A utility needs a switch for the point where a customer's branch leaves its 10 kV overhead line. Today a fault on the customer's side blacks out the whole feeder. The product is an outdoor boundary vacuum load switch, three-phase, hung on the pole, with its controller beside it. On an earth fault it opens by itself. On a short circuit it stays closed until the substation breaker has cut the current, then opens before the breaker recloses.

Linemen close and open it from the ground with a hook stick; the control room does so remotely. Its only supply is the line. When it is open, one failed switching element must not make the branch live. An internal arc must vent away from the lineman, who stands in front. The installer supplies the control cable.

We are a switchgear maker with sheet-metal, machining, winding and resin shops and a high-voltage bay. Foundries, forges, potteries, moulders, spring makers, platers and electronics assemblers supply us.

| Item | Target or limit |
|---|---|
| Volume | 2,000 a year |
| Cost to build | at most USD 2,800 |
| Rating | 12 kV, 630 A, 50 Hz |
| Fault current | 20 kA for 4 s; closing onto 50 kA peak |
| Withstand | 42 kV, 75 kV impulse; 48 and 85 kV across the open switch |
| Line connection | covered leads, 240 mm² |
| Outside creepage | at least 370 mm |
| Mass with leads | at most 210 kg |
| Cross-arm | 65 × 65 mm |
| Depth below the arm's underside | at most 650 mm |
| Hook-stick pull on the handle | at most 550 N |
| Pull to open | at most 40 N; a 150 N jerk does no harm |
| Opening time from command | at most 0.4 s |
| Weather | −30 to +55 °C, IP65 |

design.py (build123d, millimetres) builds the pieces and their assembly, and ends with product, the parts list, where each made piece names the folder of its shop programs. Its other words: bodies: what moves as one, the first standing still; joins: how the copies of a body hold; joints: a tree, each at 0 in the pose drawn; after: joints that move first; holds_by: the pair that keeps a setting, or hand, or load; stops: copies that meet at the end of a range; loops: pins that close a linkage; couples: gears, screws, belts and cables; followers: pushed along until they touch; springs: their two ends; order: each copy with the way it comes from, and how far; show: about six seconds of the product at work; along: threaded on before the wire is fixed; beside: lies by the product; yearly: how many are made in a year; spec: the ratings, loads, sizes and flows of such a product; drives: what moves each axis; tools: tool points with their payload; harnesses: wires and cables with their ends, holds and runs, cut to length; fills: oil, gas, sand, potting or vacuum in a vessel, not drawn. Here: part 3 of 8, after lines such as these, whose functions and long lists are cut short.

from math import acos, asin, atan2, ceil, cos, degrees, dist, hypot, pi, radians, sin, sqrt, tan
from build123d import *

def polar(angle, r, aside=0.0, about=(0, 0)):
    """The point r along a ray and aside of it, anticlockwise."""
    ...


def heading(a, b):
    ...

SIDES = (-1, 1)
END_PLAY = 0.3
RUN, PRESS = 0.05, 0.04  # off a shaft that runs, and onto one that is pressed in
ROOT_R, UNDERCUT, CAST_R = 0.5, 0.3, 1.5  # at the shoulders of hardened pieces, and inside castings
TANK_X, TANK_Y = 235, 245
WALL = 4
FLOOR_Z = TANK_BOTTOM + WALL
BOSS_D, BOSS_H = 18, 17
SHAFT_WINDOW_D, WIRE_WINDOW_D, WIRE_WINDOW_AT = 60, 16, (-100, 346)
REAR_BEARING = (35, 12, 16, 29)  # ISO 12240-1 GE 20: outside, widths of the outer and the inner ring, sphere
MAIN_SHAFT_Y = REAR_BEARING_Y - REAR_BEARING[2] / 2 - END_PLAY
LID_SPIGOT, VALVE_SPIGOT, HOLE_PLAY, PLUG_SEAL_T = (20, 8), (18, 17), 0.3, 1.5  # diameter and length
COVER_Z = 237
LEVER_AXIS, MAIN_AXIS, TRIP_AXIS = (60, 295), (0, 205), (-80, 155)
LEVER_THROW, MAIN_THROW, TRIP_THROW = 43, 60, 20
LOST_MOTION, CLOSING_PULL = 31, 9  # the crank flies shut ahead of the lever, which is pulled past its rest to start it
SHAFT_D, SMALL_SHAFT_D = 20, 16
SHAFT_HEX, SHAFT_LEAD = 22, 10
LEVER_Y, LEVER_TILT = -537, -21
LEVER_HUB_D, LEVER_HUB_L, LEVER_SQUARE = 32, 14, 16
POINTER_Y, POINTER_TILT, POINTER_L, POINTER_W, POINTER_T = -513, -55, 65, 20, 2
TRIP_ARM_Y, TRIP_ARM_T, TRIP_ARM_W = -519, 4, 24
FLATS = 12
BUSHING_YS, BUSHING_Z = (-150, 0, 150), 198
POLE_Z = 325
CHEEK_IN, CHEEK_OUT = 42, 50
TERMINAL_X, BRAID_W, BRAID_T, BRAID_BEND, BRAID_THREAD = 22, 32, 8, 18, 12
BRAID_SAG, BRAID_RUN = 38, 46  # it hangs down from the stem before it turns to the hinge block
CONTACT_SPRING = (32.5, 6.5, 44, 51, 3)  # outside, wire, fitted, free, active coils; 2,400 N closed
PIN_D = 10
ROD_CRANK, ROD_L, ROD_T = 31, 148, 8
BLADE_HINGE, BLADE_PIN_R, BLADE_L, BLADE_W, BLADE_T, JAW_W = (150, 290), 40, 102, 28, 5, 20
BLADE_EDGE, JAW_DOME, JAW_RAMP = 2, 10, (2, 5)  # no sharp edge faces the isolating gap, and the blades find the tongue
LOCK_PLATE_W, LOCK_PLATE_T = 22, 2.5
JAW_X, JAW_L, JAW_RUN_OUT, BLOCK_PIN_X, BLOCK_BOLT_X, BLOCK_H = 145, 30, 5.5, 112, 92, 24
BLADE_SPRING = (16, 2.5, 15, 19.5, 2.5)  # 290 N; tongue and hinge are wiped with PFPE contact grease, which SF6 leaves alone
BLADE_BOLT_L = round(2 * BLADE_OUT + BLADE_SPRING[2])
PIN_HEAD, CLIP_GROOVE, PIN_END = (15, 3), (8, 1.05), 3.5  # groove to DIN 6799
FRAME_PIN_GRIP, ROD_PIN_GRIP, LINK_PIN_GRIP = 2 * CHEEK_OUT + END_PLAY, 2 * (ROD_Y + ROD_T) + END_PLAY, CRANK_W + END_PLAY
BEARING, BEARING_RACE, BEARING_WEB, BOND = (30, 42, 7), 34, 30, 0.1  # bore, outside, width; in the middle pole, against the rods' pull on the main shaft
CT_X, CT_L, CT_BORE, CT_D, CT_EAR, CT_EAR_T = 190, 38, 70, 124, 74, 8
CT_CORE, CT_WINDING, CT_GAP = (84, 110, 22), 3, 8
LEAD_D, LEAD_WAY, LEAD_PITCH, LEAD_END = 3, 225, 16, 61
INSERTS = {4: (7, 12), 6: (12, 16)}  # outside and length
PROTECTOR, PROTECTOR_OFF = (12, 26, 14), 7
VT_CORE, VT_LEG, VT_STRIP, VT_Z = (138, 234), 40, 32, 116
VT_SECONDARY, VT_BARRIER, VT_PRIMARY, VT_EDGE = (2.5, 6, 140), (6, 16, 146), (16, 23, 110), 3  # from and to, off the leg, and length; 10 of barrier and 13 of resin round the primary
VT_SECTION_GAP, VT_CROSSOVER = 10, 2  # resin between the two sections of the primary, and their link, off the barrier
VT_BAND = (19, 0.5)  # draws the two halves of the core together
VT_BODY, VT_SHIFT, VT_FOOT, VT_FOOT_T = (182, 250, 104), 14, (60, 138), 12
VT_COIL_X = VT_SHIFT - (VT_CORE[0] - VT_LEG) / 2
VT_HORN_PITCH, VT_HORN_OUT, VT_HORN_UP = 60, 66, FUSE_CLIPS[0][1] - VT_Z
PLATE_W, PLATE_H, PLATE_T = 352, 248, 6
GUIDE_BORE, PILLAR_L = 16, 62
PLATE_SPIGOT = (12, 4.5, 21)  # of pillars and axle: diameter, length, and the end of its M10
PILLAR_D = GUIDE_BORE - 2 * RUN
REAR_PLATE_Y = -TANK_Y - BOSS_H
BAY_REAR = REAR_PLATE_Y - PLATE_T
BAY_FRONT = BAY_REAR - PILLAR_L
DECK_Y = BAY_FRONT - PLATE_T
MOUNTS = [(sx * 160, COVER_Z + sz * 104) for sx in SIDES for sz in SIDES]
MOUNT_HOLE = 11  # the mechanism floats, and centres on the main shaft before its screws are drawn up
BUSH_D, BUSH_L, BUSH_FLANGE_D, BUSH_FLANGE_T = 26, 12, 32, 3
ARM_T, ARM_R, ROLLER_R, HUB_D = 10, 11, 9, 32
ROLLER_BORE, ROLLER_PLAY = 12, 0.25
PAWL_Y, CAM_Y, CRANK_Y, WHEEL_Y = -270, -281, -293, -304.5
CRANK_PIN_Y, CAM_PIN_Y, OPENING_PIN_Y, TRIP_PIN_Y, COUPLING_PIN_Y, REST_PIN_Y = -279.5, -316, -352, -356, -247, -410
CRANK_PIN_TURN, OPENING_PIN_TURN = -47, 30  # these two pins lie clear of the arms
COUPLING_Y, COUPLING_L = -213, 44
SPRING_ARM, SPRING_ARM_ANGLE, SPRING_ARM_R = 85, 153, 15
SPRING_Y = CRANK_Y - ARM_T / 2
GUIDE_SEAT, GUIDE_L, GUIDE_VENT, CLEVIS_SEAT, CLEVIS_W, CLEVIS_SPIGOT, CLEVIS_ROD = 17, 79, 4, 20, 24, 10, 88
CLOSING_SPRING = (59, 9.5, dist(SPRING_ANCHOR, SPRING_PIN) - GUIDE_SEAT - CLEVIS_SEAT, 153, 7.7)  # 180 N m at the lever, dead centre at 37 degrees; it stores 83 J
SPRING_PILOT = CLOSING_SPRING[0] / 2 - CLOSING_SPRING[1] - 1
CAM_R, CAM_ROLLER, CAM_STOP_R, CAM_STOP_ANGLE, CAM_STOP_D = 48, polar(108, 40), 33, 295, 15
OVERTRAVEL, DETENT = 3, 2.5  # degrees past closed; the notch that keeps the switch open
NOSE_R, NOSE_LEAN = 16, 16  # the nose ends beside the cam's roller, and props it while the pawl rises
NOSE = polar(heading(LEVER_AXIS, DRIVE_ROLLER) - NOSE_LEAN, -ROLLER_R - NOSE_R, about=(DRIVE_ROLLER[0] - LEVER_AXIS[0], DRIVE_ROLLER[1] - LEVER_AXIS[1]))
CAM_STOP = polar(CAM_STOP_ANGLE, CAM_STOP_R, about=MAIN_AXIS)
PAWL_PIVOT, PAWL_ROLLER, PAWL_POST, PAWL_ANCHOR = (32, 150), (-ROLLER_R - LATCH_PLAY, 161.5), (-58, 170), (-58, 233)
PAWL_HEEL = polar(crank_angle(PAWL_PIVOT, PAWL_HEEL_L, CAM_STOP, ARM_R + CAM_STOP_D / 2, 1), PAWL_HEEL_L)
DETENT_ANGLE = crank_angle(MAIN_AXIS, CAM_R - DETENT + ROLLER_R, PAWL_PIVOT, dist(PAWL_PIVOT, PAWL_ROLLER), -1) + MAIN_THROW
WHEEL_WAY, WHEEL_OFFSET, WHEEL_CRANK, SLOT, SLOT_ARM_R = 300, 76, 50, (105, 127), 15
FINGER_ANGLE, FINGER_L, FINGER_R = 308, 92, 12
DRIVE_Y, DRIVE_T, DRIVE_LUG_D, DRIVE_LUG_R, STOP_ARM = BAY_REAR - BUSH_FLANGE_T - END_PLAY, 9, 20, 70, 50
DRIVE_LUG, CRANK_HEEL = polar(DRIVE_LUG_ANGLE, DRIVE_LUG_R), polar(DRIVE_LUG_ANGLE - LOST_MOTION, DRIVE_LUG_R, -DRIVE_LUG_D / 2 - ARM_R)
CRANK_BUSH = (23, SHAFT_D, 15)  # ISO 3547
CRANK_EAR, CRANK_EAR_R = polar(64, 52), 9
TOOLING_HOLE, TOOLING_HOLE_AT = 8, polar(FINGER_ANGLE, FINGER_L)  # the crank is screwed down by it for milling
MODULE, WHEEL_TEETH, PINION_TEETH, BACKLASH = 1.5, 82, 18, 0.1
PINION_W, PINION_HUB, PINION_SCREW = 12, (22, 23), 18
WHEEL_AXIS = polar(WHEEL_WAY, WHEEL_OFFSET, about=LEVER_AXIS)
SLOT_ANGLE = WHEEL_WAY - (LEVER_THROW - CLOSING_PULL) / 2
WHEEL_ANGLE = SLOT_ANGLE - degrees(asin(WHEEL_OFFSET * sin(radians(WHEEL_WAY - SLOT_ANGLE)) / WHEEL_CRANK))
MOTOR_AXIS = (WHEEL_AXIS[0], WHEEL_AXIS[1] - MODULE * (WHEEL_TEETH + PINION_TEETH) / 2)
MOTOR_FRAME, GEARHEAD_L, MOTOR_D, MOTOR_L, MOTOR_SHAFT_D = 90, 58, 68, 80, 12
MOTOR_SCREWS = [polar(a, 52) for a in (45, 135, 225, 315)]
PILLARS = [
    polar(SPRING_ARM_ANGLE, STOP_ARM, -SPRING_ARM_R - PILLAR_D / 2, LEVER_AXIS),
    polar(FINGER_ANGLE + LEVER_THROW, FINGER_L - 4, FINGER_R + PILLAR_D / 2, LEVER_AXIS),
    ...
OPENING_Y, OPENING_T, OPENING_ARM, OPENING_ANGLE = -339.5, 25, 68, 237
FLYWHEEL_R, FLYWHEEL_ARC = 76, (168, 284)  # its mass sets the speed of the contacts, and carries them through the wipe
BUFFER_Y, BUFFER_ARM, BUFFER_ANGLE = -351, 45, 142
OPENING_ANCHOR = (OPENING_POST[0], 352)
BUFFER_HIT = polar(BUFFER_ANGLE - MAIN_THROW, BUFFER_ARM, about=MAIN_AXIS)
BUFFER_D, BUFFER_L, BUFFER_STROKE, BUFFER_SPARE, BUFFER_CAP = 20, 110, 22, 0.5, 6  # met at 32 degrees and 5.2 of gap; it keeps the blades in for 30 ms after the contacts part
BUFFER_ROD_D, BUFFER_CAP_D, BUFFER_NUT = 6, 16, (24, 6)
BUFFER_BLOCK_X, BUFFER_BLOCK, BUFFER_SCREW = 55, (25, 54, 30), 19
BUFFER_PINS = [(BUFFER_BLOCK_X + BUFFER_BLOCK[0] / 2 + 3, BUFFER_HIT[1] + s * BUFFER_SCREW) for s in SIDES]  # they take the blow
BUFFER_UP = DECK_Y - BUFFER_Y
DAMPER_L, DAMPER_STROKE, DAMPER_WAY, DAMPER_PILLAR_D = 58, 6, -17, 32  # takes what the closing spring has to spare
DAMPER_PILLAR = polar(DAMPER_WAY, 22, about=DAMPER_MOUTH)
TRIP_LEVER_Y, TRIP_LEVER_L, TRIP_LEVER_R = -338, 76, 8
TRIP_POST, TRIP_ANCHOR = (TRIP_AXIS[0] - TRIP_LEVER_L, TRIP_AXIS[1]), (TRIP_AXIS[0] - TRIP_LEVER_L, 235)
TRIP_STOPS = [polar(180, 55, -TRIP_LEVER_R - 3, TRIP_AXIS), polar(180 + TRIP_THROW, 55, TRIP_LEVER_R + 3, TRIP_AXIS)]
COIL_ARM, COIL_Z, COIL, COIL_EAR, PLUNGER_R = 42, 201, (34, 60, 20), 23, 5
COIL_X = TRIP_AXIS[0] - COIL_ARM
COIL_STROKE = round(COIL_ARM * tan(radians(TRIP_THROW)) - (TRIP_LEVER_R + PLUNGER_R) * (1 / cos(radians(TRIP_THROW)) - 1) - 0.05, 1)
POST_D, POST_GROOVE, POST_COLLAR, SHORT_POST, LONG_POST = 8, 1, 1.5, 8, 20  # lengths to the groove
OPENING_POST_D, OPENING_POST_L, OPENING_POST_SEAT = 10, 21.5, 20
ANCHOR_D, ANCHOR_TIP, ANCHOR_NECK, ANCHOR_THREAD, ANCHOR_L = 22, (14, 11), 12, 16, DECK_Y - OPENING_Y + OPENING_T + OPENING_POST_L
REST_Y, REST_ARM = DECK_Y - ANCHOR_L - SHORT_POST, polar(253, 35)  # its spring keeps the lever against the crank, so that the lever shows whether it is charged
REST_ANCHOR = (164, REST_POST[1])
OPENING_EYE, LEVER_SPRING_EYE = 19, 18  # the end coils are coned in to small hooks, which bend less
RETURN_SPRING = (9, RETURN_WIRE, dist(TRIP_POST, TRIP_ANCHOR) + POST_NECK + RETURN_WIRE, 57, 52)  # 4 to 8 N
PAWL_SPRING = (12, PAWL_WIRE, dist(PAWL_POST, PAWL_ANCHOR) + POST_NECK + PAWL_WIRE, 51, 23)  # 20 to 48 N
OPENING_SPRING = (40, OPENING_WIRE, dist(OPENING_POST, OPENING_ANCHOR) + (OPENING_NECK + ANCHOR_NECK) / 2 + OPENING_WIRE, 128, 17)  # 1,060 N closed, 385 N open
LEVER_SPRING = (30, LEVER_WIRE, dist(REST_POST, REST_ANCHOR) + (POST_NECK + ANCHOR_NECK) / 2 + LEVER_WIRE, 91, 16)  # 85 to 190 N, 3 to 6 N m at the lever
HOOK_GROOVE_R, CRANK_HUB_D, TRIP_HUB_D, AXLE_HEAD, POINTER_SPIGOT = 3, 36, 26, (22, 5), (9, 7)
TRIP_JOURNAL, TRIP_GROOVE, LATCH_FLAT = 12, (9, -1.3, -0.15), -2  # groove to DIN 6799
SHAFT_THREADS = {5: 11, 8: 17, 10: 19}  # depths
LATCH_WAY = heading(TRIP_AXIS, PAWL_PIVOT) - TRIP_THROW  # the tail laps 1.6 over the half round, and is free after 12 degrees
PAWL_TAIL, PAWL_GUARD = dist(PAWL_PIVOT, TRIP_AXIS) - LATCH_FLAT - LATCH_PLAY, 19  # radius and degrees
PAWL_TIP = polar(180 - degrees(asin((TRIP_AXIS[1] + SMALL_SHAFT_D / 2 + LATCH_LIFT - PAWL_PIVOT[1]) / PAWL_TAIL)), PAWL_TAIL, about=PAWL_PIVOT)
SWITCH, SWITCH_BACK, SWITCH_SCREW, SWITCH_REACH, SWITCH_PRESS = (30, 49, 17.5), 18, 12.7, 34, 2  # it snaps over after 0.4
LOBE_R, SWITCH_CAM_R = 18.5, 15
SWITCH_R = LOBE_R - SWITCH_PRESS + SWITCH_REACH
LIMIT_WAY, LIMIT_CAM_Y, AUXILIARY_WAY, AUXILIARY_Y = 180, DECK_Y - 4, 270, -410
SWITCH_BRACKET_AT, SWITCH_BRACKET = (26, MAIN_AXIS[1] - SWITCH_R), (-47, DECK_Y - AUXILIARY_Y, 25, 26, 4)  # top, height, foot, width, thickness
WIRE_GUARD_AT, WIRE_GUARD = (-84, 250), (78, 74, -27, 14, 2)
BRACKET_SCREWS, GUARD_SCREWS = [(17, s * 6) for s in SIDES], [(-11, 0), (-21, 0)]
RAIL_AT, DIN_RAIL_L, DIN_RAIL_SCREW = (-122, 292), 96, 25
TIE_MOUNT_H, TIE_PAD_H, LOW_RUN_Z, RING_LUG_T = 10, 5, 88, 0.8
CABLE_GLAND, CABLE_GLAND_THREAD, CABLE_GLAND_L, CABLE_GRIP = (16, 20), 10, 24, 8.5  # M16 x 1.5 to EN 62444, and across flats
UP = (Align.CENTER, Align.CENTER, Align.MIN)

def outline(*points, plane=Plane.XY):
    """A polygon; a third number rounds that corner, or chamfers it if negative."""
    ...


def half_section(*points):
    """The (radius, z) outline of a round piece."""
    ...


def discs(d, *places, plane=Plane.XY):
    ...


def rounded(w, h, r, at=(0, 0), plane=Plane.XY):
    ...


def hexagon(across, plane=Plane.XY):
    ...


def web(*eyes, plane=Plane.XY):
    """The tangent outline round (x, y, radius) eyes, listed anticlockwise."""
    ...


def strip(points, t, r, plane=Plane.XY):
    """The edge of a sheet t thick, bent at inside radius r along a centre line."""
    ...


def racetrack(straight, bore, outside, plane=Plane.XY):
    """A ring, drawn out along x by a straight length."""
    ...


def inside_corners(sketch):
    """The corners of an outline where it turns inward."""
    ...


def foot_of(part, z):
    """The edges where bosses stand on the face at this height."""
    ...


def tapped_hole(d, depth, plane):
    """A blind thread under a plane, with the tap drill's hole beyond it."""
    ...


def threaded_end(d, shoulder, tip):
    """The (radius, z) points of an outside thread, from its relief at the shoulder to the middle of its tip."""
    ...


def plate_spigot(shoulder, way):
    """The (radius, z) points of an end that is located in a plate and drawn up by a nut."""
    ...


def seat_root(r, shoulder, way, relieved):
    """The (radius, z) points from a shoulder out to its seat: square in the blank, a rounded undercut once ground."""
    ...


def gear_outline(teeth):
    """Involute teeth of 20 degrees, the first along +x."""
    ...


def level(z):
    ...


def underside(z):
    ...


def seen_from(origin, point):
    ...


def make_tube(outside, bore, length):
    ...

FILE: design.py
def make_blade_plate(width, t, edge=0):
    w, inset = width / 2, (BLADE_W - width) / 2
    with BuildPart() as plate:
        extrude(outline((-w, -w, w - 1), (BLADE_L - inset, -w, 8 - inset), (BLADE_L - inset, w, 8 - inset), (-w, w, w - 1)), t)
        if edge:
            fillet(plate.edges().filter_by(Plane.XY), edge)
        extrude(discs(PIN_D, (0, 0), (BLADE_PIN_R, 0)), t, mode=Mode.SUBTRACT)
    return plate.part


def make_isolator_blade():
    return make_blade_plate(BLADE_W, BLADE_T, BLADE_EDGE)


def make_magnetic_lock_plate():
    """A fault current draws the two steel plates together, and they press the blades on jaw and hinge."""
    return make_blade_plate(LOCK_PLATE_W, LOCK_PLATE_T)


def make_blade_bolt():
    """ISO 7379; its shoulder sets the length of the blade spring."""
    with BuildPart() as bolt:
        extrude(discs(16), 7)
        extrude(discs(PIN_D - RUN), -BLADE_BOLT_L)
        extrude(discs(8), -BLADE_BOLT_L - 13)
        extrude(hexagon(5, level(7)), -4, mode=Mode.SUBTRACT)
    return bolt.part


def make_hinge_block():
    h, bolt = BLOCK_H / 2, BLOCK_BOLT_X - BLADE_HINGE[0]
    with BuildPart() as block:
        extrude(outline((bolt - 13, -h, 2), (14, -h, 10), (14, h, 10), (bolt - 13, h, 6)), JAW_W / 2, both=True)
        extrude(discs(PIN_D, (0, 0), (BLOCK_PIN_X - BLADE_HINGE[0], 0)), JAW_W, both=True, mode=Mode.SUBTRACT)
        add(tapped_hole(8, BRAID_THREAD, Plane((bolt, -h, 0), z_dir=(0, -1, 0))), mode=Mode.SUBTRACT)
    return block.part


def make_spacer_sleeve():
    return make_tube(16, PIN_D + 0.5, CHEEK_IN - JAW_W / 2)


def clip_pin_section(grip, seat=0.0, relieved=False):
    """A headed pin from z = 0, before it is grooved; a seat under the head is a press fit."""
    r, tight, (head, high) = (PIN_D - RUN) / 2, (PIN_D + PRESS) / 2, PIN_HEAD
    neck = [(tight, 0), (tight, seat), (r, seat + 0.5)] if seat else seat_root(r, 0, 1, relieved)
    return [(0, -high), (head / 2, -high, 1), (head / 2, 0), *neck, (r, grip + PIN_END, -1), (0, grip + PIN_END)]


def make_braid():
    """From the end of the moving stem to under the hinge block; the stroke swings its hanging leg sideways."""
    t, x, drop = BRAID_T / 2, BLOCK_BOLT_X - TERMINAL_X, POLE_Z - BLADE_HINGE[1] + BLOCK_H / 2
    with BuildPart() as braid:
        extrude(strip([(t, BRAID_W / 2), (t, -BRAID_SAG), (t + BRAID_RUN, -drop - t), (x + 13, -drop - t)], BRAID_T, BRAID_BEND), BRAID_W / 2, both=True)
        extrude(discs(10.5, plane=Plane.YZ), BRAID_T, mode=Mode.SUBTRACT)
        extrude(discs(9, (x, 0), plane=Plane.XZ), 2 * drop, mode=Mode.SUBTRACT)
    return braid.part


def make_clip_pin(grip, seat=0.0, relieved=False):
    with BuildPart() as pin:
        revolve(half_section(*clip_pin_section(grip, seat, relieved)), Axis.Z)
        extrude(racetrack(0, CLIP_GROOVE[0], PIN_D + 1, level(grip)), CLIP_GROOVE[1], mode=Mode.SUBTRACT)
    return pin.part


def make_frame_pin():
    return make_clip_pin(FRAME_PIN_GRIP)


def make_rod_pin():
    """Tight in the rod under its head, so that it turns in the crank and doesn't wear the laminate."""
    return make_clip_pin(ROD_PIN_GRIP, ROD_T - 0.5)


def make_link_pin():
    return make_clip_pin(LINK_PIN_GRIP)


def make_clevis_pin():
    return make_clip_pin(CLEVIS_W + END_PLAY, relieved=True)


def make_main_shaft():
    """From the face of the rear bearing forward; a cone leads its hexagon into the cranks."""
    r, length = (SHAFT_D - RUN) / 2, MAIN_SHAFT_Y - COUPLING_Y + COUPLING_L / 2 - END_PLAY
    with BuildPart() as shaft:
        extrude(hexagon(SHAFT_HEX), length, both=True)
        revolve(half_section((0, -REAR_BEARING[2]), (r, -REAR_BEARING[2], -2), (r, 0), (SHAFT_HEX / 2 - 0.2, 0), (13, SHAFT_LEAD), (13, length, -2.5), (0, length)), Axis.Z, mode=Mode.INTERSECT)
    return shaft.part


def make_journal_sleeve():
    """The main shaft slides through it; it is bonded into a bearing up to its collar."""
    bore, outside, width = BEARING
    with BuildPart() as sleeve:
        revolve(half_section((0, -3), (bore / 2 + 1, -3, -0.5), (bore / 2 + 1, 0), ((bore - RUN) / 2, 0), ((bore - RUN) / 2, width, -0.5), (0, width)), Axis.Z)
        extrude(hexagon(SHAFT_HEX + 0.1), width, both=True, mode=Mode.SUBTRACT)
    return sleeve.part


# Instrument transformers


def ring_leads(straight):
    """Where the two leads of a ring winding end."""
    return [Plane((*polar(LEAD_WAY, LEAD_END, s * LEAD_PITCH / 2, (-straight / 2, 0)), 0), (0, 0, 1), (*polar(LEAD_WAY, 1), 0)) for s in SIDES]


def vt_secondary_leads():
    return [Plane((x, (VT_STRIP + sum(VT_SECONDARY[:2])) / 2, VT_BODY[1] / 2 - INSERTS[4][1])) for x in (0, -LEAD_PITCH)]


def vt_primary_leads():
    return [Plane((INSERTS[6][1] - VT_HORN_OUT, VT_HORN_UP, s * VT_HORN_PITCH / 2), (0, 0, 1), (-1, 0, 0)) for s in SIDES]


def vt_core_earth():
    return Plane((VT_SHIFT, -VT_CORE[1] / 2 - VT_BAND[1], VT_Z - FLOOR_Z), (1, 0, 0), (0, -1, 0))


def make_insert(d):
    outside, length = INSERTS[d]
    with BuildPart() as insert:
        extrude(hexagon(outside), length)
        extrude(discs(d, plane=level(length)), 3 - length, mode=Mode.SUBTRACT)
    return insert.part


def make_ring_core(straight):
    with BuildPart() as core:
        extrude(racetrack(straight, *CT_CORE[:2]), CT_CORE[2] / 2, both=True)
    return core.part


def make_ring_winding(straight):
    with BuildPart() as winding:
        extrude(racetrack(straight, CT_CORE[0] - 2 * CT_WINDING, CT_CORE[1] + 2 * CT_WINDING), CT_CORE[2] / 2 + CT_WINDING, both=True)
        extrude(outline(*[polar(LEAD_WAY, r, s * CT_GAP / 2, (-straight / 2, 0)) for r, s in ((48, -1), (54, -1), (54, 1), (48, 1))]), CT_L, both=True, mode=Mode.SUBTRACT)  # between first and last turn
        for end in ring_leads(straight):
            extrude(discs(LEAD_D, plane=end), -5)
        add(make_ring_core(straight), mode=Mode.SUBTRACT)
    return winding.part


def make_ring_casting(straight, ear_xs):
    seat = TANK_X - WALL - BOSS_H - CT_X - CT_L / 2
    with BuildPart() as casting:
        extrude(racetrack(straight, CT_BORE, CT_D), CT_L / 2, both=True)
        fillet(casting.edges().group_by(Axis.Z)[0] + casting.edges().group_by(Axis.Z)[-1], 3)
        for x in ear_xs:
            for s in SIDES:
                extrude(web((x, s * CT_EAR, 11), (x, s * (CT_D / 2 - 6), 15), plane=level(seat)), -CT_EAR_T)
                extrude(discs(9, (x, s * CT_EAR)), CT_L, both=True, mode=Mode.SUBTRACT)
        for end in ring_leads(straight):
            extrude(discs(LEAD_PITCH - 1, plane=end.offset(-4)), INSERTS[4][1] + 4, taper=3)
            extrude(hexagon(INSERTS[4][0], end), INSERTS[4][1], mode=Mode.SUBTRACT)
        add(make_ring_winding(straight), mode=Mode.SUBTRACT)
        add(make_ring_core(straight), mode=Mode.SUBTRACT)
    return casting.part


def make_ct_core():
    return make_ring_core(0)


def make_ct_winding():
    return make_ring_winding(0)


def make_ct_casting():
    return make_ring_casting(0, [0])


def make_ct_protector():
    """Its two lugs lie on the terminals; it shorts the winding if the burden is unplugged."""
    with BuildPart() as protector:
        extrude(rounded(*PROTECTOR[:2], 2, (PROTECTOR_OFF + PROTECTOR[0] / 2, -LEAD_PITCH / 2)), PROTECTOR[2])
        for y in (0, -LEAD_PITCH):
            extrude(web((0, y, 4), (PROTECTOR_OFF + 2, y, 3)), RING_LUG_T)
            extrude(discs(4.3, (0, y)), RING_LUG_T, mode=Mode.SUBTRACT)
    return protector.part


def make_zero_sequence_core():
    return make_ring_core(2 * BUSHING_YS[2])


def make_zero_sequence_winding():
    return make_ring_winding(2 * BUSHING_YS[2])


def make_zero_sequence_casting():
    return make_ring_casting(2 * BUSHING_YS[2], [s * BUSHING_YS[2] / 2 for s in SIDES])


def make_vt_core():
    """One half of the cut core; the two meet inside the finished coils."""
    with BuildPart() as core:
        extrude(rounded(*VT_CORE, VT_LEG + 5), VT_STRIP / 2, both=True)
        extrude(rounded(VT_CORE[0] - 2 * VT_LEG, VT_CORE[1] - 2 * VT_LEG, 5), VT_STRIP / 2, both=True, mode=Mode.SUBTRACT)
        split(bisect_by=Plane.XZ)
    return core.part


def make_core_band():
    width, t = VT_BAND
    with BuildPart() as band:
        for off, mode in ((t, Mode.ADD), (0, Mode.SUBTRACT)):
            extrude(rounded(VT_CORE[0] + 2 * off, VT_CORE[1] + 2 * off, VT_LEG + 5 + off), width / 2, both=True, mode=mode)
    return band.part


def make_vt_coil(inside, outside, length):
    with BuildPart() as coil:
        for off, mode in ((outside, Mode.ADD), (inside, Mode.SUBTRACT)):
            extrude(rounded(VT_LEG + 2 * off, VT_STRIP + 2 * off, off), length / 2, both=True, mode=mode)
    return coil.part


def make_vt_secondary_winding():
    with BuildPart() as winding:
        add(make_vt_coil(*VT_SECONDARY))
        for end in vt_secondary_leads():
            extrude(discs(LEAD_D, plane=end), VT_SECONDARY[2] / 2 - end.origin.Z)
    return winding.part


def make_vt_primary_winding():
    """Two sections, linked at their first layers; the last layers are wound shorter, which rounds the outer edges."""
    with BuildPart() as winding:
        add(make_vt_coil(*VT_PRIMARY))
        add(make_vt_coil(*VT_PRIMARY[:2], VT_SECTION_GAP), mode=Mode.SUBTRACT)
        fillet([edge for end in winding.faces().filter_by(Plane.XY) for edge in end.outer_wire().edges()], VT_EDGE)
        extrude(discs(LEAD_D, (0, VT_STRIP / 2 + VT_PRIMARY[0] + VT_CROSSOVER)), VT_SECTION_GAP / 2, both=True)
        for end in vt_primary_leads():
            extrude(discs(LEAD_D, plane=end), end.origin.X + (VT_LEG + sum(VT_PRIMARY[:2])) / 2)
    return winding.part


def make_vt_barrier():
    return make_vt_coil(*VT_BARRIER)


def make_vt_casting():
    coil = front((VT_COIL_X, VT_Z - FLOOR_Z), 0)
    with BuildPart() as casting:
        extrude(rounded(*VT_BODY[:2], 40), VT_BODY[2])
        fillet(casting.edges().group_by(Axis.Z)[-1], 16)
        extrude(rounded(2 * VT_FOOT[0] + 30, 2 * VT_FOOT[1] + 26, 12), VT_FOOT_T)
        extrude(discs(11, *[(sx * VT_FOOT[0], sy * VT_FOOT[1]) for sx in SIDES for sy in SIDES]), VT_FOOT_T, mode=Mode.SUBTRACT)
        for end in vt_primary_leads():
            extrude(discs(30, plane=Plane(coil * end.location).offset(-14)), INSERTS[6][1] + 14, taper=6)
        for d, ends in ((4, vt_secondary_leads()), (6, vt_primary_leads())):
            for end in ends:
                extrude(hexagon(INSERTS[d][0], Plane(coil * end.location)), INSERTS[d][1], mode=Mode.SUBTRACT)
        extrude(hexagon(INSERTS[4][0], vt_core_earth()), INSERTS[4][1], mode=Mode.SUBTRACT)
        with Locations(coil):
            for insert in (make_vt_primary_winding(), make_vt_barrier(), make_vt_secondary_winding()):
                add(insert, mode=Mode.SUBTRACT)
        with Locations((VT_SHIFT, 0, VT_Z - FLOOR_Z)):
            add(make_core_band(), mode=Mode.SUBTRACT)
            with PolarLocations(0, 2):
                add(make_vt_core(), mode=Mode.SUBTRACT)
    return casting.part


# Mechanism; x and y are the product's x and z, and z points to the front

LIMIT_SCREWS = [polar(LIMIT_WAY, SWITCH_R, s * SWITCH_SCREW, LEVER_AXIS) for s in SIDES]
AUXILIARY_SCREWS = [polar(AUXILIARY_WAY, SWITCH_R, s * SWITCH_SCREW, MAIN_AXIS) for s in SIDES]
DECK_SCREWS = [(polar(0, *screw, at), t) for at, screws, t in ((SWITCH_BRACKET_AT, BRACKET_SCREWS, SWITCH_BRACKET[4]), (WIRE_GUARD_AT, GUARD_SCREWS, WIRE_GUARD[4]), (RAIL_AT, [(s * DIN_RAIL_SCREW, 0) for s in SIDES], 1)) for screw in screws]
REAR_PLATE_HOLES = {
    "cut": [(MOUNT_HOLE, MOUNTS), (CABLE_GLAND[0] + HOLE_PLAY, [WIRE_WINDOW_AT])],
    "reamed": [(BUSH_D, [LEVER_AXIS, MAIN_AXIS]), (TRIP_JOURNAL, [TRIP_AXIS]), (PLATE_SPIGOT[0], [*PILLARS, DAMPER_PILLAR]), (PIN_D, [PAWL_PIVOT, CAM_STOP]), (POST_D, [PAWL_ANCHOR])],
    "tapped": [],
}
FRONT_PLATE_HOLES = {
    "cut": [(10.5, [OPENING_ANCHOR, REST_ANCHOR]), (WIRE_WINDOW_D, [WIRE_WINDOW_AT])],
    "reamed": [(34, [MOTOR_AXIS]), (BUSH_D, [LEVER_AXIS, MAIN_AXIS]), (SMALL_SHAFT_D, [TRIP_AXIS]), (PLATE_SPIGOT[0], [*PILLARS, DAMPER_PILLAR, WHEEL_AXIS]), (PIN_D, [PAWL_PIVOT]), (POST_D, [TRIP_ANCHOR]), (6, TRIP_STOPS + BUFFER_PINS)],
    "tapped": [
        (6, [polar(0, *screw, MOTOR_AXIS) for screw in MOTOR_SCREWS] + [(BUFFER_BLOCK_X, BUFFER_HIT[1] + s * BUFFER_SCREW) for s in SIDES]),
        (4, [(COIL_X + s * COIL_EAR, COIL_Z) for s in SIDES] + LIMIT_SCREWS + [at for at, t in DECK_SCREWS]),
    ],
}
OUTPUT_STEPS = [REAR_PLATE_Y - y for y in (COUPLING_Y - COUPLING_L / 2, BAY_REAR - BUSH_FLANGE_T + BUSH_L + END_PLAY, AUXILIARY_Y - 2 * SWITCH[2] - 4, POINTER_Y, POINTER_Y - POINTER_T + 0.2)]

LEVER_SHAFT_PINS = [(8, CRANK_PIN_Y, CRANK_PIN_TURN), (6, REST_PIN_Y, 0)]
OUTPUT_PINS = [(COUPLING_PIN_Y, 0), (CAM_PIN_Y, 0), (OPENING_PIN_Y, OPENING_PIN_TURN)]


def make_plate(height, cut, reamed, tapped, notched=False):
    with BuildPart() as plate:
        with BuildSketch():
            RectangleRounded(PLATE_W, height, 20)
            if notched:  # a key reaches the mounting screws
                with GridLocations(PLATE_W, PLATE_H, 2, 2):
                    RectangleRounded(60, 68, 8, mode=Mode.SUBTRACT)
        extrude(amount=PLATE_T)
        for d, places in (*cut, *reamed, *tapped):
            extrude(discs(d, *[seen_from((0, COVER_Z), p) for p in places]), PLATE_T, mode=Mode.SUBTRACT)
    return plate.part


def make_rear_plate():
    return make_plate(PLATE_H, **REAR_PLATE_HOLES)


def make_front_plate():
    return make_plate(PLATE_H + 6, **FRONT_PLATE_HOLES, notched=True)


def make_pillar(d=PILLAR_D):
    with BuildPart() as pillar:
        revolve(half_section(*plate_spigot(0, -1)[::-1], (d / 2, 0), (d / 2, PILLAR_L), *plate_spigot(PILLAR_L, 1)), Axis.Z)
    return pillar.part


def make_damper_pillar():
    with BuildPart() as pillar:
        add(make_pillar(DAMPER_PILLAR_D))
        extrude(discs(BUFFER_D, (0, BAY_REAR - SPRING_Y), plane=Plane.YZ), DAMPER_PILLAR_D, both=True, mode=Mode.SUBTRACT)
    return pillar.part


def make_cam_stop_pin():
    """Located in the rear plate and drawn up by a nut; its nose stands in the cam's slot, and its body stops the pawl."""
    r, body = PIN_D / 2, BAY_REAR - CAM_Y - 1
    with BuildPart() as stop:
        revolve(half_section((0, body + ARM_T), (r, body + ARM_T, -0.5), (r, body, 0.8), (CAM_STOP_D / 2, body, -0.5), (CAM_STOP_D / 2, 0), (r - RUN / 2, 0), (r - RUN / 2, -5), *threaded_end(8, -5, -19)), Axis.Z)
    return stop.part


def make_pawl_pivot():
    """Pressed into the rear plate under z = 0, and carried by the front plate too."""
    seat, journal, spigot, washer, pawl = (PIN_D + PRESS) / 2, (ROLLER_BORE - RUN) / 2, (PIN_D - RUN) / 2, BAY_REAR - PAWL_Y, ARM_T + 2 * ROLLER_PLAY
    rear, shoulder = 0.5 - PLATE_T, PILLAR_L - 1
    with BuildPart() as pivot:
        revolve(half_section((0, rear), (seat - 0.4, rear), (seat, rear + 1), (seat, washer), (journal, washer), (journal, washer + pawl), (8, washer + pawl), (8, shoulder), (spigot, shoulder), (spigot, PILLAR_L - rear, -1), (0, PILLAR_L - rear)), Axis.Z)
    return pivot.part


def on_shaft(y):
    """The shafts are measured from the rear face of the rear plate."""
    return REAR_PLATE_Y - y


def make_lever_shaft():
    """Drawn with its square along the lever."""
    r, end = (SHAFT_D - RUN) / 2, on_shaft(LEVER_Y) - 0.5
    with BuildPart() as shaft:
        revolve(half_section((0, -3), (r, -3, -1), (r, end, -1), (0, end)), Axis.Z)
        with BuildSketch(level(on_shaft(LEVER_Y) - LEVER_HUB_L)):
            Circle(SHAFT_D)
            Rectangle(LEVER_SQUARE, LEVER_SQUARE, mode=Mode.SUBTRACT)
        extrude(amount=LEVER_HUB_L, mode=Mode.SUBTRACT)
        add(tapped_hole(10, SHAFT_THREADS[10], level(end)), mode=Mode.SUBTRACT)
        for d, y, turn in LEVER_SHAFT_PINS:
            extrude(discs(d, (0, on_shaft(y)), plane=Plane.XZ.rotated((0, 0, turn - LEVER_TILT))), SHAFT_D, both=True, mode=Mode.SUBTRACT)
    return shaft.part


def make_shaft_spacer():
    return make_tube(24, SHAFT_D + 0.2, CRANK_Y - ARM_T - BAY_FRONT - BUSH_FLANGE_T - END_PLAY)


def make_output_shaft():
    r, small, spigot = (SHAFT_D - RUN) / 2, (SMALL_SHAFT_D - RUN) / 2, POINTER_SPIGOT[0] / 2
    start, shoulder, step, seat, end = OUTPUT_STEPS
    with BuildPart() as shaft:
        extrude(hexagon(SHAFT_HEX), end, both=True)
        revolve(half_section((0, start), (13, start, -2.5), (13, shoulder), (r, shoulder), (r, step), (small, step + 4), (small, seat - 2), (small - 0.7, seat), (spigot, seat), (spigot, end), (0, end)), Axis.Z, mode=Mode.INTERSECT)
        with BuildSketch(level(seat)):
            Circle(SHAFT_D)
            Rectangle(SHAFT_D, POINTER_SPIGOT[1], rotation=POINTER_TILT, mode=Mode.SUBTRACT)
        extrude(amount=POINTER_T, mode=Mode.SUBTRACT)
        add(tapped_hole(5, SHAFT_THREADS[5], level(end)), mode=Mode.SUBTRACT)
        for y, turn in OUTPUT_PINS:
            extrude(discs(6, (0, on_shaft(y)), plane=Plane.XZ.rotated((0, 0, turn))), SHAFT_D, both=True, mode=Mode.SUBTRACT)
    return shaft.part


def make_coupling():
    with BuildPart() as coupling:
        Cylinder(HUB_D / 2, COUPLING_L, align=UP)
        chamfer(coupling.edges().filter_by(GeomType.CIRCLE), 1)
        extrude(hexagon(SHAFT_HEX + 0.1), COUPLING_L, mode=Mode.SUBTRACT)
        extrude(discs(6, (0, COUPLING_Y - COUPLING_PIN_Y), plane=Plane.XZ), HUB_D, both=True, mode=Mode.SUBTRACT)
    return coupling.part


def make_trip_shaft():
    """Cut to a half round where the pawl's tail bears on it."""
    r, journal, seat = (SMALL_SHAFT_D - RUN) / 2, (TRIP_JOURNAL - RUN) / 2, on_shaft(TRIP_ARM_Y)
    (groove, far, near), end = TRIP_GROOVE, seat + TRIP_ARM_T - 0.2
    with BuildPart() as shaft:
        revolve(half_section((0, -4), (journal, -4, -0.5), (journal, far), (groove / 2, far), (groove / 2, near), (journal, near), (journal, PLATE_T - near), (r, PLATE_T - near), (r, end, -0.8), (0, end)), Axis.Z)
        with BuildSketch(level(seat)):
            Circle(SHAFT_D)
            Rectangle(SHAFT_D, FLATS, mode=Mode.SUBTRACT)
        extrude(amount=TRIP_ARM_T, mode=Mode.SUBTRACT)
        extrude(outline(*[polar(LATCH_WAY, u, v) for u, v in ((LATCH_FLAT, -10), (10, -10), (10, 10), (LATCH_FLAT, 10))], plane=level(on_shaft(PAWL_Y) - 1)), ARM_T + 2, mode=Mode.SUBTRACT)
        add(tapped_hole(8, SHAFT_THREADS[8], level(end)), mode=Mode.SUBTRACT)
        extrude(discs(4, (0, on_shaft(TRIP_PIN_Y)), plane=Plane.XZ), SHAFT_D, both=True, mode=Mode.SUBTRACT)
    return shaft.part


def make_drive_arm(stock=0.0):
    """Pinned to the lever shaft; its lug works between the crank's finger and heel, and the motor's roller runs in its slot."""
    top = DRIVE_Y - CRANK_Y + ARM_T
    slot = [polar(SLOT_ANGLE, r) for r in SLOT]
    with BuildPart() as arm:
        with BuildSketch() as blade:
            add(web((0, 0, CRANK_HUB_D / 2 + 2), (*slot[1], SLOT_ARM_R + 2), (*DRIVE_LUG, DRIVE_LUG_D / 2 + 4)))
            add(web((0, 0, SPRING_ARM_R), (*polar(SPRING_ARM_ANGLE + CLOSING_PULL, STOP_ARM + 2), SPRING_ARM_R)))
            fillet(inside_corners(blade), 3)
        extrude(amount=DRIVE_T)
        extrude(discs(CRANK_HUB_D), top - CRANK_BUSH[2] - END_PLAY + stock)
        extrude(discs(DRIVE_LUG_D, DRIVE_LUG), top)
        extrude(web(*[(*at, SLOT_ARM_R) for at in slot]), top)
        fillet(foot_of(arm, DRIVE_T), CAST_R)
        extrude(web(*[(*at, ROLLER_R + RUN - stock) for at in slot]), top, mode=Mode.SUBTRACT)
        if not stock:
            extrude(discs(SHAFT_D), top, mode=Mode.SUBTRACT)
            extrude(discs(8, (0, DRIVE_Y - CRANK_PIN_Y), plane=Plane.XZ.rotated((0, 0, CRANK_PIN_TURN))), 26, both=True, mode=Mode.SUBTRACT)
    return arm.part


def make_operating_crank(stock=0.0):
    """Loose on the lever shaft: an arm for the closing spring, a nose that drives the cam's roller, a finger and a heel for the lug, and an ear for the damper."""
    with BuildPart() as crank:
        with BuildSketch() as blade:
            add(web((*polar(heading((0, 0), NOSE), 0, 14), NOSE_R - 3), (*NOSE, NOSE_R)))
            add(web((*NOSE, ARM_R), (*CRANK_HEEL, ARM_R)))
            add(web((0, 0, 16), (*CRANK_EAR, CRANK_EAR_R)))
            for angle, length, r in ((SPRING_ARM_ANGLE, SPRING_ARM, SPRING_ARM_R), (FINGER_ANGLE, FINGER_L, FINGER_R)):
                add(web((0, 0, r), (*polar(angle, length), r)))
            Circle(30)
            fillet(inside_corners(blade), 4.5)
            if stock:
                add(discs(2 * NOSE_R, polar(heading((0, 0), NOSE) - 45, stock, about=NOSE)))
        extrude(amount=ARM_T)
        extrude(discs(CRANK_HUB_D), ARM_T - CRANK_BUSH[2])
        fillet(foot_of(crank, 0), 3)
        if not stock:
            extrude(discs(CRANK_BUSH[0]), ARM_T, both=True, mode=Mode.SUBTRACT)
            extrude(discs(PIN_D, polar(SPRING_ARM_ANGLE, SPRING_ARM)), ARM_T, mode=Mode.SUBTRACT)
            extrude(discs(TOOLING_HOLE, TOOLING_HOLE_AT), ARM_T, mode=Mode.SUBTRACT)
    return crank.part


def make_spring_guide(stock=0.0):
    """Swings on a pillar; its tube points along +x and is vented at the bottom."""
    seat, end = CLOSING_SPRING[0] / 2, GUIDE_SEAT + GUIDE_L
    with BuildPart() as guide:
        extrude(discs(26, plane=level(SPRING_Y - BAY_REAR + END_PLAY)), PILLAR_L - 2 * END_PLAY)
        revolve(outline((0, 0), (0, 10), (GUIDE_SEAT - 6, 16, 2), (GUIDE_SEAT - 6, seat, 1), (GUIDE_SEAT, seat), (GUIDE_SEAT, SPRING_PILOT, 1), (GUIDE_SEAT + CLEVIS_SPIGOT, SPRING_PILOT, 2), (GUIDE_SEAT + 2 * CLEVIS_SPIGOT, 16, 2), (end, 16, 2), (end, 0)), Axis.X)
        fillet(guide.edges(Select.NEW), 1)
        if not stock:
            extrude(discs(GUIDE_BORE), PILLAR_L, both=True, mode=Mode.SUBTRACT)
            revolve(outline((end, 0), (end, GUIDE_BORE / 2), (GUIDE_SEAT + 3, GUIDE_BORE / 2), (GUIDE_SEAT + 3 - GUIDE_BORE / 2 / tan(radians(59)), 0)), Axis.X, mode=Mode.SUBTRACT)
            extrude(discs(GUIDE_VENT, (GUIDE_SEAT + 2 * GUIDE_VENT, 0)), seat, mode=Mode.SUBTRACT)
    return guide.part


def make_spring_clevis(stock=0.0):
    seat, rod, spigot, tip = CLOSING_SPRING[0] / 2, GUIDE_BORE / 2 - RUN + stock, -CLEVIS_SEAT - CLEVIS_SPIGOT, -CLEVIS_SEAT - CLEVIS_ROD
    with BuildPart() as clevis:
        extrude(outline((-CLEVIS_SEAT + 2, -11), (11, -11, 10), (11, 11, 10), (-CLEVIS_SEAT + 2, 11)), CLEVIS_W / 2, both=True)
        revolve(outline((4 - CLEVIS_SEAT, 0), (4 - CLEVIS_SEAT, seat, 1), (-CLEVIS_SEAT, seat), (-CLEVIS_SEAT, SPRING_PILOT, 1), (spigot, SPRING_PILOT, 2), (spigot, rod, 1), (tip, rod, -1), (tip, 0)), Axis.X)
        fillet(clevis.faces().filter_by(Plane.YZ).sort_by(Axis.X)[-2].inner_wires()[0].edges(), 2)
        extrude(rounded(2 * SPRING_ARM_R + 2, ARM_T + 2 * END_PLAY, 1, plane=Plane.XZ), seat, both=True, mode=Mode.SUBTRACT)
        if not stock:
            extrude(discs(PIN_D), CLEVIS_W, both=True, mode=Mode.SUBTRACT)
    return clevis.part


def make_latch_cam(stock=0.0):
    """The pawl's roller stands before its step; while the switch is open it rests in the notch of the rim."""
    with BuildPart() as cam:
        with BuildSketch() as disc:
            Circle(CAM_R + stock)
            Polygon((-stock, 0), (-stock, -2 * CAM_R), polar(320, 2 * CAM_R), polar(15, 2 * CAM_R), (0, 0), align=None, mode=Mode.INTERSECT)
            add(web((0, 0, 19), (*CAM_ROLLER, ARM_R)))
            fillet(inside_corners(disc), 4.5)
            add(discs(2 * (ROLLER_R + 1 - stock), polar(DETENT_ANGLE, CAM_R - DETENT + ROLLER_R + 1)), mode=Mode.SUBTRACT)
            with BuildLine(mode=Mode.PRIVATE) as slot:
                CenterArc((0, 0), CAM_STOP_R, CAM_STOP_ANGLE + 0.5 - OVERTRAVEL, MAIN_THROW - 1 + OVERTRAVEL)
            SlotArc(slot.wire(), PIN_D + 0.6 - 2 * stock, mode=Mode.SUBTRACT)
        extrude(amount=ARM_T)
        extrude(discs(HUB_D, plane=level(CAM_Y - BAY_REAR + BUSH_FLANGE_T + END_PLAY)), PILLAR_L - 2 * (BUSH_FLANGE_T + END_PLAY))
        fillet([edge for z in (0, ARM_T) for edge in foot_of(cam, z) if edge.is_closed], 1.5)
        if not stock:
            extrude(discs(SHAFT_D), PILLAR_L, both=True, mode=Mode.SUBTRACT)
            extrude(discs(PIN_D, CAM_ROLLER), ARM_T, mode=Mode.SUBTRACT)
            extrude(discs(6, (0, CAM_Y - CAM_PIN_Y), plane=Plane.XZ), HUB_D, both=True, mode=Mode.SUBTRACT)
    return cam.part


def make_pawl():
    """The arc of its tail keeps the half round turned aside until the pawl is up again."""
    roller, post, tip = (seen_from(PAWL_PIVOT, at) for at in (PAWL_ROLLER, PAWL_POST, PAWL_TIP))
    horn = heading((0, 0), tip) - PAWL_GUARD
    with BuildPart() as pawl:
        with BuildSketch() as blank:
            with BuildLine():
                CenterArc((0, 0), PAWL_TAIL, horn, PAWL_GUARD)
                Polyline(tip, (post[0] + 2 * ARM_R, tip[1]), polar(horn, PAWL_TAIL - 6), polar(horn, PAWL_TAIL))
            make_face()
            add(web((0, 0, 12), (*PAWL_HEEL, ARM_R), (*roller, ARM_R)))
            add(web((*roller, ARM_R), (*post, 9)))
            fillet(inside_corners(blank), 5)
        extrude(amount=ARM_T)
        for d, at in ((ROLLER_BORE, (0, 0)), (PIN_D, roller), (POST_D, post)):
            extrude(discs(d, at), ARM_T, mode=Mode.SUBTRACT)
    return pawl.part


def make_roller():
    with BuildPart() as roller:
        revolve(half_section((ROLLER_BORE / 2, 0, -0.5), (ROLLER_R, 0, -0.5), (ROLLER_R, ARM_T, -0.5), (ROLLER_BORE / 2, ARM_T, -0.5)), Axis.Z)
    return roller.part


def roller_pin_section(relieved=False):
    """Pressed in up to its shoulder at z = 0."""
    r, seat, head = (ROLLER_BORE - RUN) / 2, (PIN_D + PRESS) / 2, ARM_T + 2 * ROLLER_PLAY
    return [(0, head + 2), (8, head + 2, 0.5), (8, head), *seat_root(r, head, -1, relieved), (r, 0), *seat_root(seat, 0, -1, relieved), (seat, 1.5 - ARM_T), (seat - 0.4, 0.5 - ARM_T), (0, 0.5 - ARM_T)]


def make_roller_bush():
    """Bronze, as it runs under the motor's power."""
    return make_roller()


def make_roller_pin():
    with BuildPart() as pin:
        revolve(half_section(*roller_pin_section(relieved=True)), Axis.Z)
    return pin.part


def make_post(length, depth, d=POST_D):
    """Pressed in up to its collar; the spring's hook lies in the round groove."""
    r, seat = d / 2, (d + PRESS) / 2
    with BuildPart() as post:
        revolve(half_section((0, -depth), (seat - 0.4, -depth), (seat, 1 - depth), (seat, 0), (r + POST_COLLAR, 0), (r + POST_COLLAR, 1.5), (r, 1.5, 0.8), (r, length + 5, -0.5), (0, length + 5)), Axis.Z)
        with Locations((0, 0, length)):
            Torus(r - POST_GROOVE + HOOK_GROOVE_R, HOOK_GROOVE_R, mode=Mode.SUBTRACT)
    return post.part


def make_short_spring_post():
    return make_post(SHORT_POST, ARM_T - 0.5)


def make_long_spring_post():
    return make_post(LONG_POST, PLATE_T + 1)


def make_opening_post():
    return make_post(OPENING_POST_L, OPENING_POST_SEAT, OPENING_POST_D)


def make_spring_anchor():
    tip, half = ANCHOR_TIP[0] / 2, ANCHOR_TIP[1]
    with BuildPart() as anchor:
        revolve(half_section((0, 0), (ANCHOR_D / 2, 0, -0.5), (ANCHOR_D / 2, ANCHOR_L - half, -2), (tip, ANCHOR_L - half, 1), (tip, ANCHOR_L + half, -1), (0, ANCHOR_L + half)), Axis.Z)
        with Locations((0, 0, ANCHOR_L)):
            Torus(ANCHOR_NECK / 2 + HOOK_GROOVE_R, HOOK_GROOVE_R, mode=Mode.SUBTRACT)
        add(tapped_hole(10, ANCHOR_THREAD, underside(0)), mode=Mode.SUBTRACT)
    return anchor.part


def make_hub_lever(arms, hub, bore, post, pin, stock):
    """Flat arms on a hub (diameter, length), with holes for a spring post (diameter, place) and a cross pin (diameter, height)."""
    with BuildPart() as lever:
        with BuildSketch() as blade:
            Circle(hub[0] / 2 + 1.5)
            for arm in arms:
                add(web(*arm))
            fillet(inside_corners(blade), 3)
        extrude(amount=ARM_T)
        extrude(discs(hub[0]), hub[1])
        fillet(foot_of(lever, ARM_T), 1.2)
        if not stock:
            extrude(discs(bore), hub[1], mode=Mode.SUBTRACT)
            extrude(discs(*post), ARM_T, mode=Mode.SUBTRACT)
            extrude(discs(pin[0], (0, pin[1]), plane=Plane.XZ), hub[0], both=True, mode=Mode.SUBTRACT)
    return lever.part


def make_opening_lever():
    """A flywheel sector that carries the opening spring's post, with an arm for the dashpot."""
    first, last = FLYWHEEL_ARC
    with BuildPart() as lever:
        with BuildSketch() as blank:
            with BuildLine():
                CenterArc((0, 0), FLYWHEEL_R, first, last - first)
                Polyline(polar(last, FLYWHEEL_R), (0, 0), polar(first, FLYWHEEL_R))
            make_face()
            fillet(blank.vertices().sort_by_distance((0, 0, 0))[1:], 4)
            add(web((0, 0, CRANK_HUB_D / 2), (*polar(BUFFER_ANGLE, BUFFER_ARM), ARM_R)))
            fillet(inside_corners(blank), 3)
        extrude(amount=OPENING_T)
        for d, at in ((SHAFT_D, (0, 0)), (OPENING_POST_D, polar(OPENING_ANGLE, OPENING_ARM))):
            extrude(discs(d, at), OPENING_T, mode=Mode.SUBTRACT)
        extrude(discs(6, (0, OPENING_Y - OPENING_PIN_Y), plane=Plane.XZ.rotated((0, 0, OPENING_PIN_TURN))), BUFFER_ARM, both=True, mode=Mode.SUBTRACT)
    return lever.part


def make_rest_arm(stock=0.0):
    return make_hub_lever([((0, 0, ARM_R), (*REST_ARM, TRIP_LEVER_R))], (HUB_D, 23), SHAFT_D, (POST_D, REST_ARM), (6, REST_Y - REST_PIN_Y), stock)


def make_trip_lever(stock=0.0):
    arms = [((0, 0, TRIP_LEVER_R), (-TRIP_LEVER_L, 0, TRIP_LEVER_R))]
    return make_hub_lever(arms, (TRIP_HUB_D, 25), SMALL_SHAFT_D, (POST_D, (-TRIP_LEVER_L, 0)), (4, TRIP_LEVER_Y - TRIP_PIN_Y), stock)


def make_motor_wheel():
    recess, deep = AXLE_HEAD[0] / 2 + ROOT_R, AXLE_HEAD[1]
    with BuildPart() as wheel:
        extrude(gear_outline(WHEEL_TEETH), ARM_T)
        extrude(discs(HUB_D), WHEEL_Y - BAY_FRONT - END_PLAY)
        fillet(foot_of(wheel, ARM_T), 2)
        extrude(discs(SMALL_SHAFT_D), PILLAR_L, mode=Mode.SUBTRACT)
        revolve(half_section((0, 0), (recess, 0), (recess, deep, ROOT_R), (0, deep)), Axis.Z, mode=Mode.SUBTRACT)
        extrude(discs(PIN_D, polar(WHEEL_ANGLE, WHEEL_CRANK)), ARM_T, mode=Mode.SUBTRACT)
    return wheel.part


def make_wheel_axle():
    r, shoulder, (head, deep) = (SMALL_SHAFT_D - RUN) / 2, WHEEL_Y - BAY_FRONT, AXLE_HEAD
    with BuildPart() as axle:
        revolve(half_section((0, 0.5), (head / 2, 0.5, -0.5), (head / 2, deep - 0.2), (r, deep - 0.2), (r, shoulder), *plate_spigot(shoulder, 1)), Axis.Z)
        Box(2, 2 * head, 5, mode=Mode.SUBTRACT)
    return axle.part


def motor_shaft_section(play=0.0):
    with BuildSketch() as sketch:
        Circle(MOTOR_SHAFT_D / 2 + play)
        with Locations((MOTOR_SHAFT_D / 2 + play, 0)):
            Rectangle(2, MOTOR_SHAFT_D, mode=Mode.SUBTRACT)
    return sketch.sketch


def make_pinion():
    hub, length = PINION_HUB
    with BuildPart() as pinion:
        extrude(gear_outline(PINION_TEETH), PINION_W)
        extrude(discs(hub), length)
        extrude(motor_shaft_section(0.02), length, mode=Mode.SUBTRACT)
        extrude(discs(6, (0, PINION_SCREW), plane=Plane.YZ), hub, mode=Mode.SUBTRACT)
    return pinion.part


def make_gear_motor_case():
    with BuildPart() as case:
        extrude(rounded(MOTOR_FRAME, MOTOR_FRAME, 6), GEARHEAD_L)
        extrude(discs(MOTOR_D), GEARHEAD_L + MOTOR_L)
        fillet(case.edges().group_by(Axis.Z)[-1], 8)
        extrude(discs(33.9), -4)
        extrude(discs(MOTOR_SHAFT_D + 0.06), 20, both=True, mode=Mode.SUBTRACT)
        extrude(discs(6.6, *MOTOR_SCREWS), GEARHEAD_L, mode=Mode.SUBTRACT)
    return case.part


def make_gear_motor_shaft():
    with BuildPart() as shaft:
        extrude(discs(MOTOR_SHAFT_D, plane=level(-6)), 26)
        extrude(motor_shaft_section(), DECK_Y - WHEEL_Y)
    return shaft.part


def make_buffer_block():
    with BuildPart() as block:
        Box(*BUFFER_BLOCK, align=UP)
        extrude(discs(BUFFER_D, (0, BUFFER_UP), plane=Plane.YZ), BUFFER_BLOCK[0], both=True, mode=Mode.SUBTRACT)
        extrude(discs(6.6, *[(0, s * BUFFER_SCREW) for s in SIDES]), BUFFER_BLOCK[2], mode=Mode.SUBTRACT)
    return block.part


def make_buffer_body(length=BUFFER_L, stroke=BUFFER_STROKE):
    with BuildPart() as body:
        Cylinder(BUFFER_D / 2, length, align=UP)
        extrude(discs(BUFFER_ROD_D + 0.06), stroke + 20, mode=Mode.SUBTRACT)
    return body.part


def make_buffer_nut():
    with BuildPart() as nut:
        extrude(hexagon(BUFFER_NUT[0]), BUFFER_NUT[1])
        extrude(discs(BUFFER_D), BUFFER_NUT[1], mode=Mode.SUBTRACT)
    return nut.part


def make_buffer_rod(stroke=BUFFER_STROKE):
    with BuildPart() as rod:
        revolve(half_section((0, -stroke - BUFFER_CAP), (BUFFER_CAP_D / 2, -stroke - BUFFER_CAP), (BUFFER_CAP_D / 2, -stroke), (BUFFER_ROD_D / 2, -stroke), (BUFFER_ROD_D / 2, 18), (0, 18)), Axis.Z)
    return rod.part


def make_trip_coil():
    with BuildPart() as coil:
        Box(*COIL, align=UP)
        extrude(rounded(2 * COIL_EAR + 10, 14, 3), 2)
        extrude(discs(4.5, *[(s * COIL_EAR, 0) for s in SIDES]), 2, mode=Mode.SUBTRACT)
        extrude(discs(2 * PLUNGER_R + 0.1, (0, COIL[2] / 2), plane=Plane.XZ), COIL[1], both=True, mode=Mode.SUBTRACT)
    return coil.part


def make_trip_plunger():
    head = COIL_Z + COIL[1] / 2 + COIL_STROKE - TRIP_AXIS[1] - TRIP_LEVER_R
    with BuildPart() as plunger:
        revolve(half_section((0, 0), (PLUNGER_R, 0, PLUNGER_R - 0.1), (PLUNGER_R, head), (8, head), (8, head + 3), (0, head + 3)), Axis.Z)
    return plunger.part


def make_spring(outside, wire, length, *_):
    return make_tube(outside, outside - 2 * wire, length)


def make_pull_spring(outside, wire, length, *_, eye=None):
    """Coils and hooks, between the middles of the hooks' wires; the end coils are coned in to a smaller eye."""
    mean = eye or outside - wire
    with BuildPart() as spring:
        with BuildLine(Plane.XZ) as hook:
            Line((mean / 2, mean + wire), (mean / 2, mean / 2))
            CenterArc((0, mean / 2), mean / 2, 0, -210)
        sweep(discs(wire - RUN, (mean / 2, 0), plane=level(mean + wire)), hook.line)
        split(bisect_by=Plane.XY)
        if eye:
            revolve(half_section(((eye - wire) / 2, eye), ((eye + wire) / 2, eye), (outside / 2, eye + 2 * wire), (outside / 2 - wire, eye + 2 * wire)), Axis.Z)
        add(Pos(0, 0, length) * Rot(0, 180, 0) * spring.part)
        start = mean + 2 * wire * bool(eye)
        extrude(racetrack(0, outside - 2 * wire, outside, level(start)), length - 2 * start)
    return spring.part


def make_closing_spring():
    return make_spring(*CLOSING_SPRING)


def make_opening_spring():
    return make_pull_spring(*OPENING_SPRING, eye=OPENING_EYE)


def make_return_spring():
    return make_pull_spring(*RETURN_SPRING)


def make_lever_spring():
    return make_pull_spring(*LEVER_SPRING, eye=LEVER_SPRING_EYE)


def make_pawl_spring():
    return make_pull_spring(*PAWL_SPRING)


def make_contact_spring():
    return make_spring(*CONTACT_SPRING)


def make_blade_spring():
    return make_spring(*BLADE_SPRING)


# Position switches and wiring


def make_switch_cam():
    with BuildPart() as cam:
        extrude(web((0, 0, SWITCH_CAM_R), (LOBE_R - 3, 0, 3)), SWITCH[2])
        extrude(discs(SHAFT_D), SWITCH[2], mode=Mode.SUBTRACT)
        extrude(discs(5, (0, SWITCH[2] / 2), plane=Plane.YZ), -LOBE_R, mode=Mode.SUBTRACT)
    return cam.part
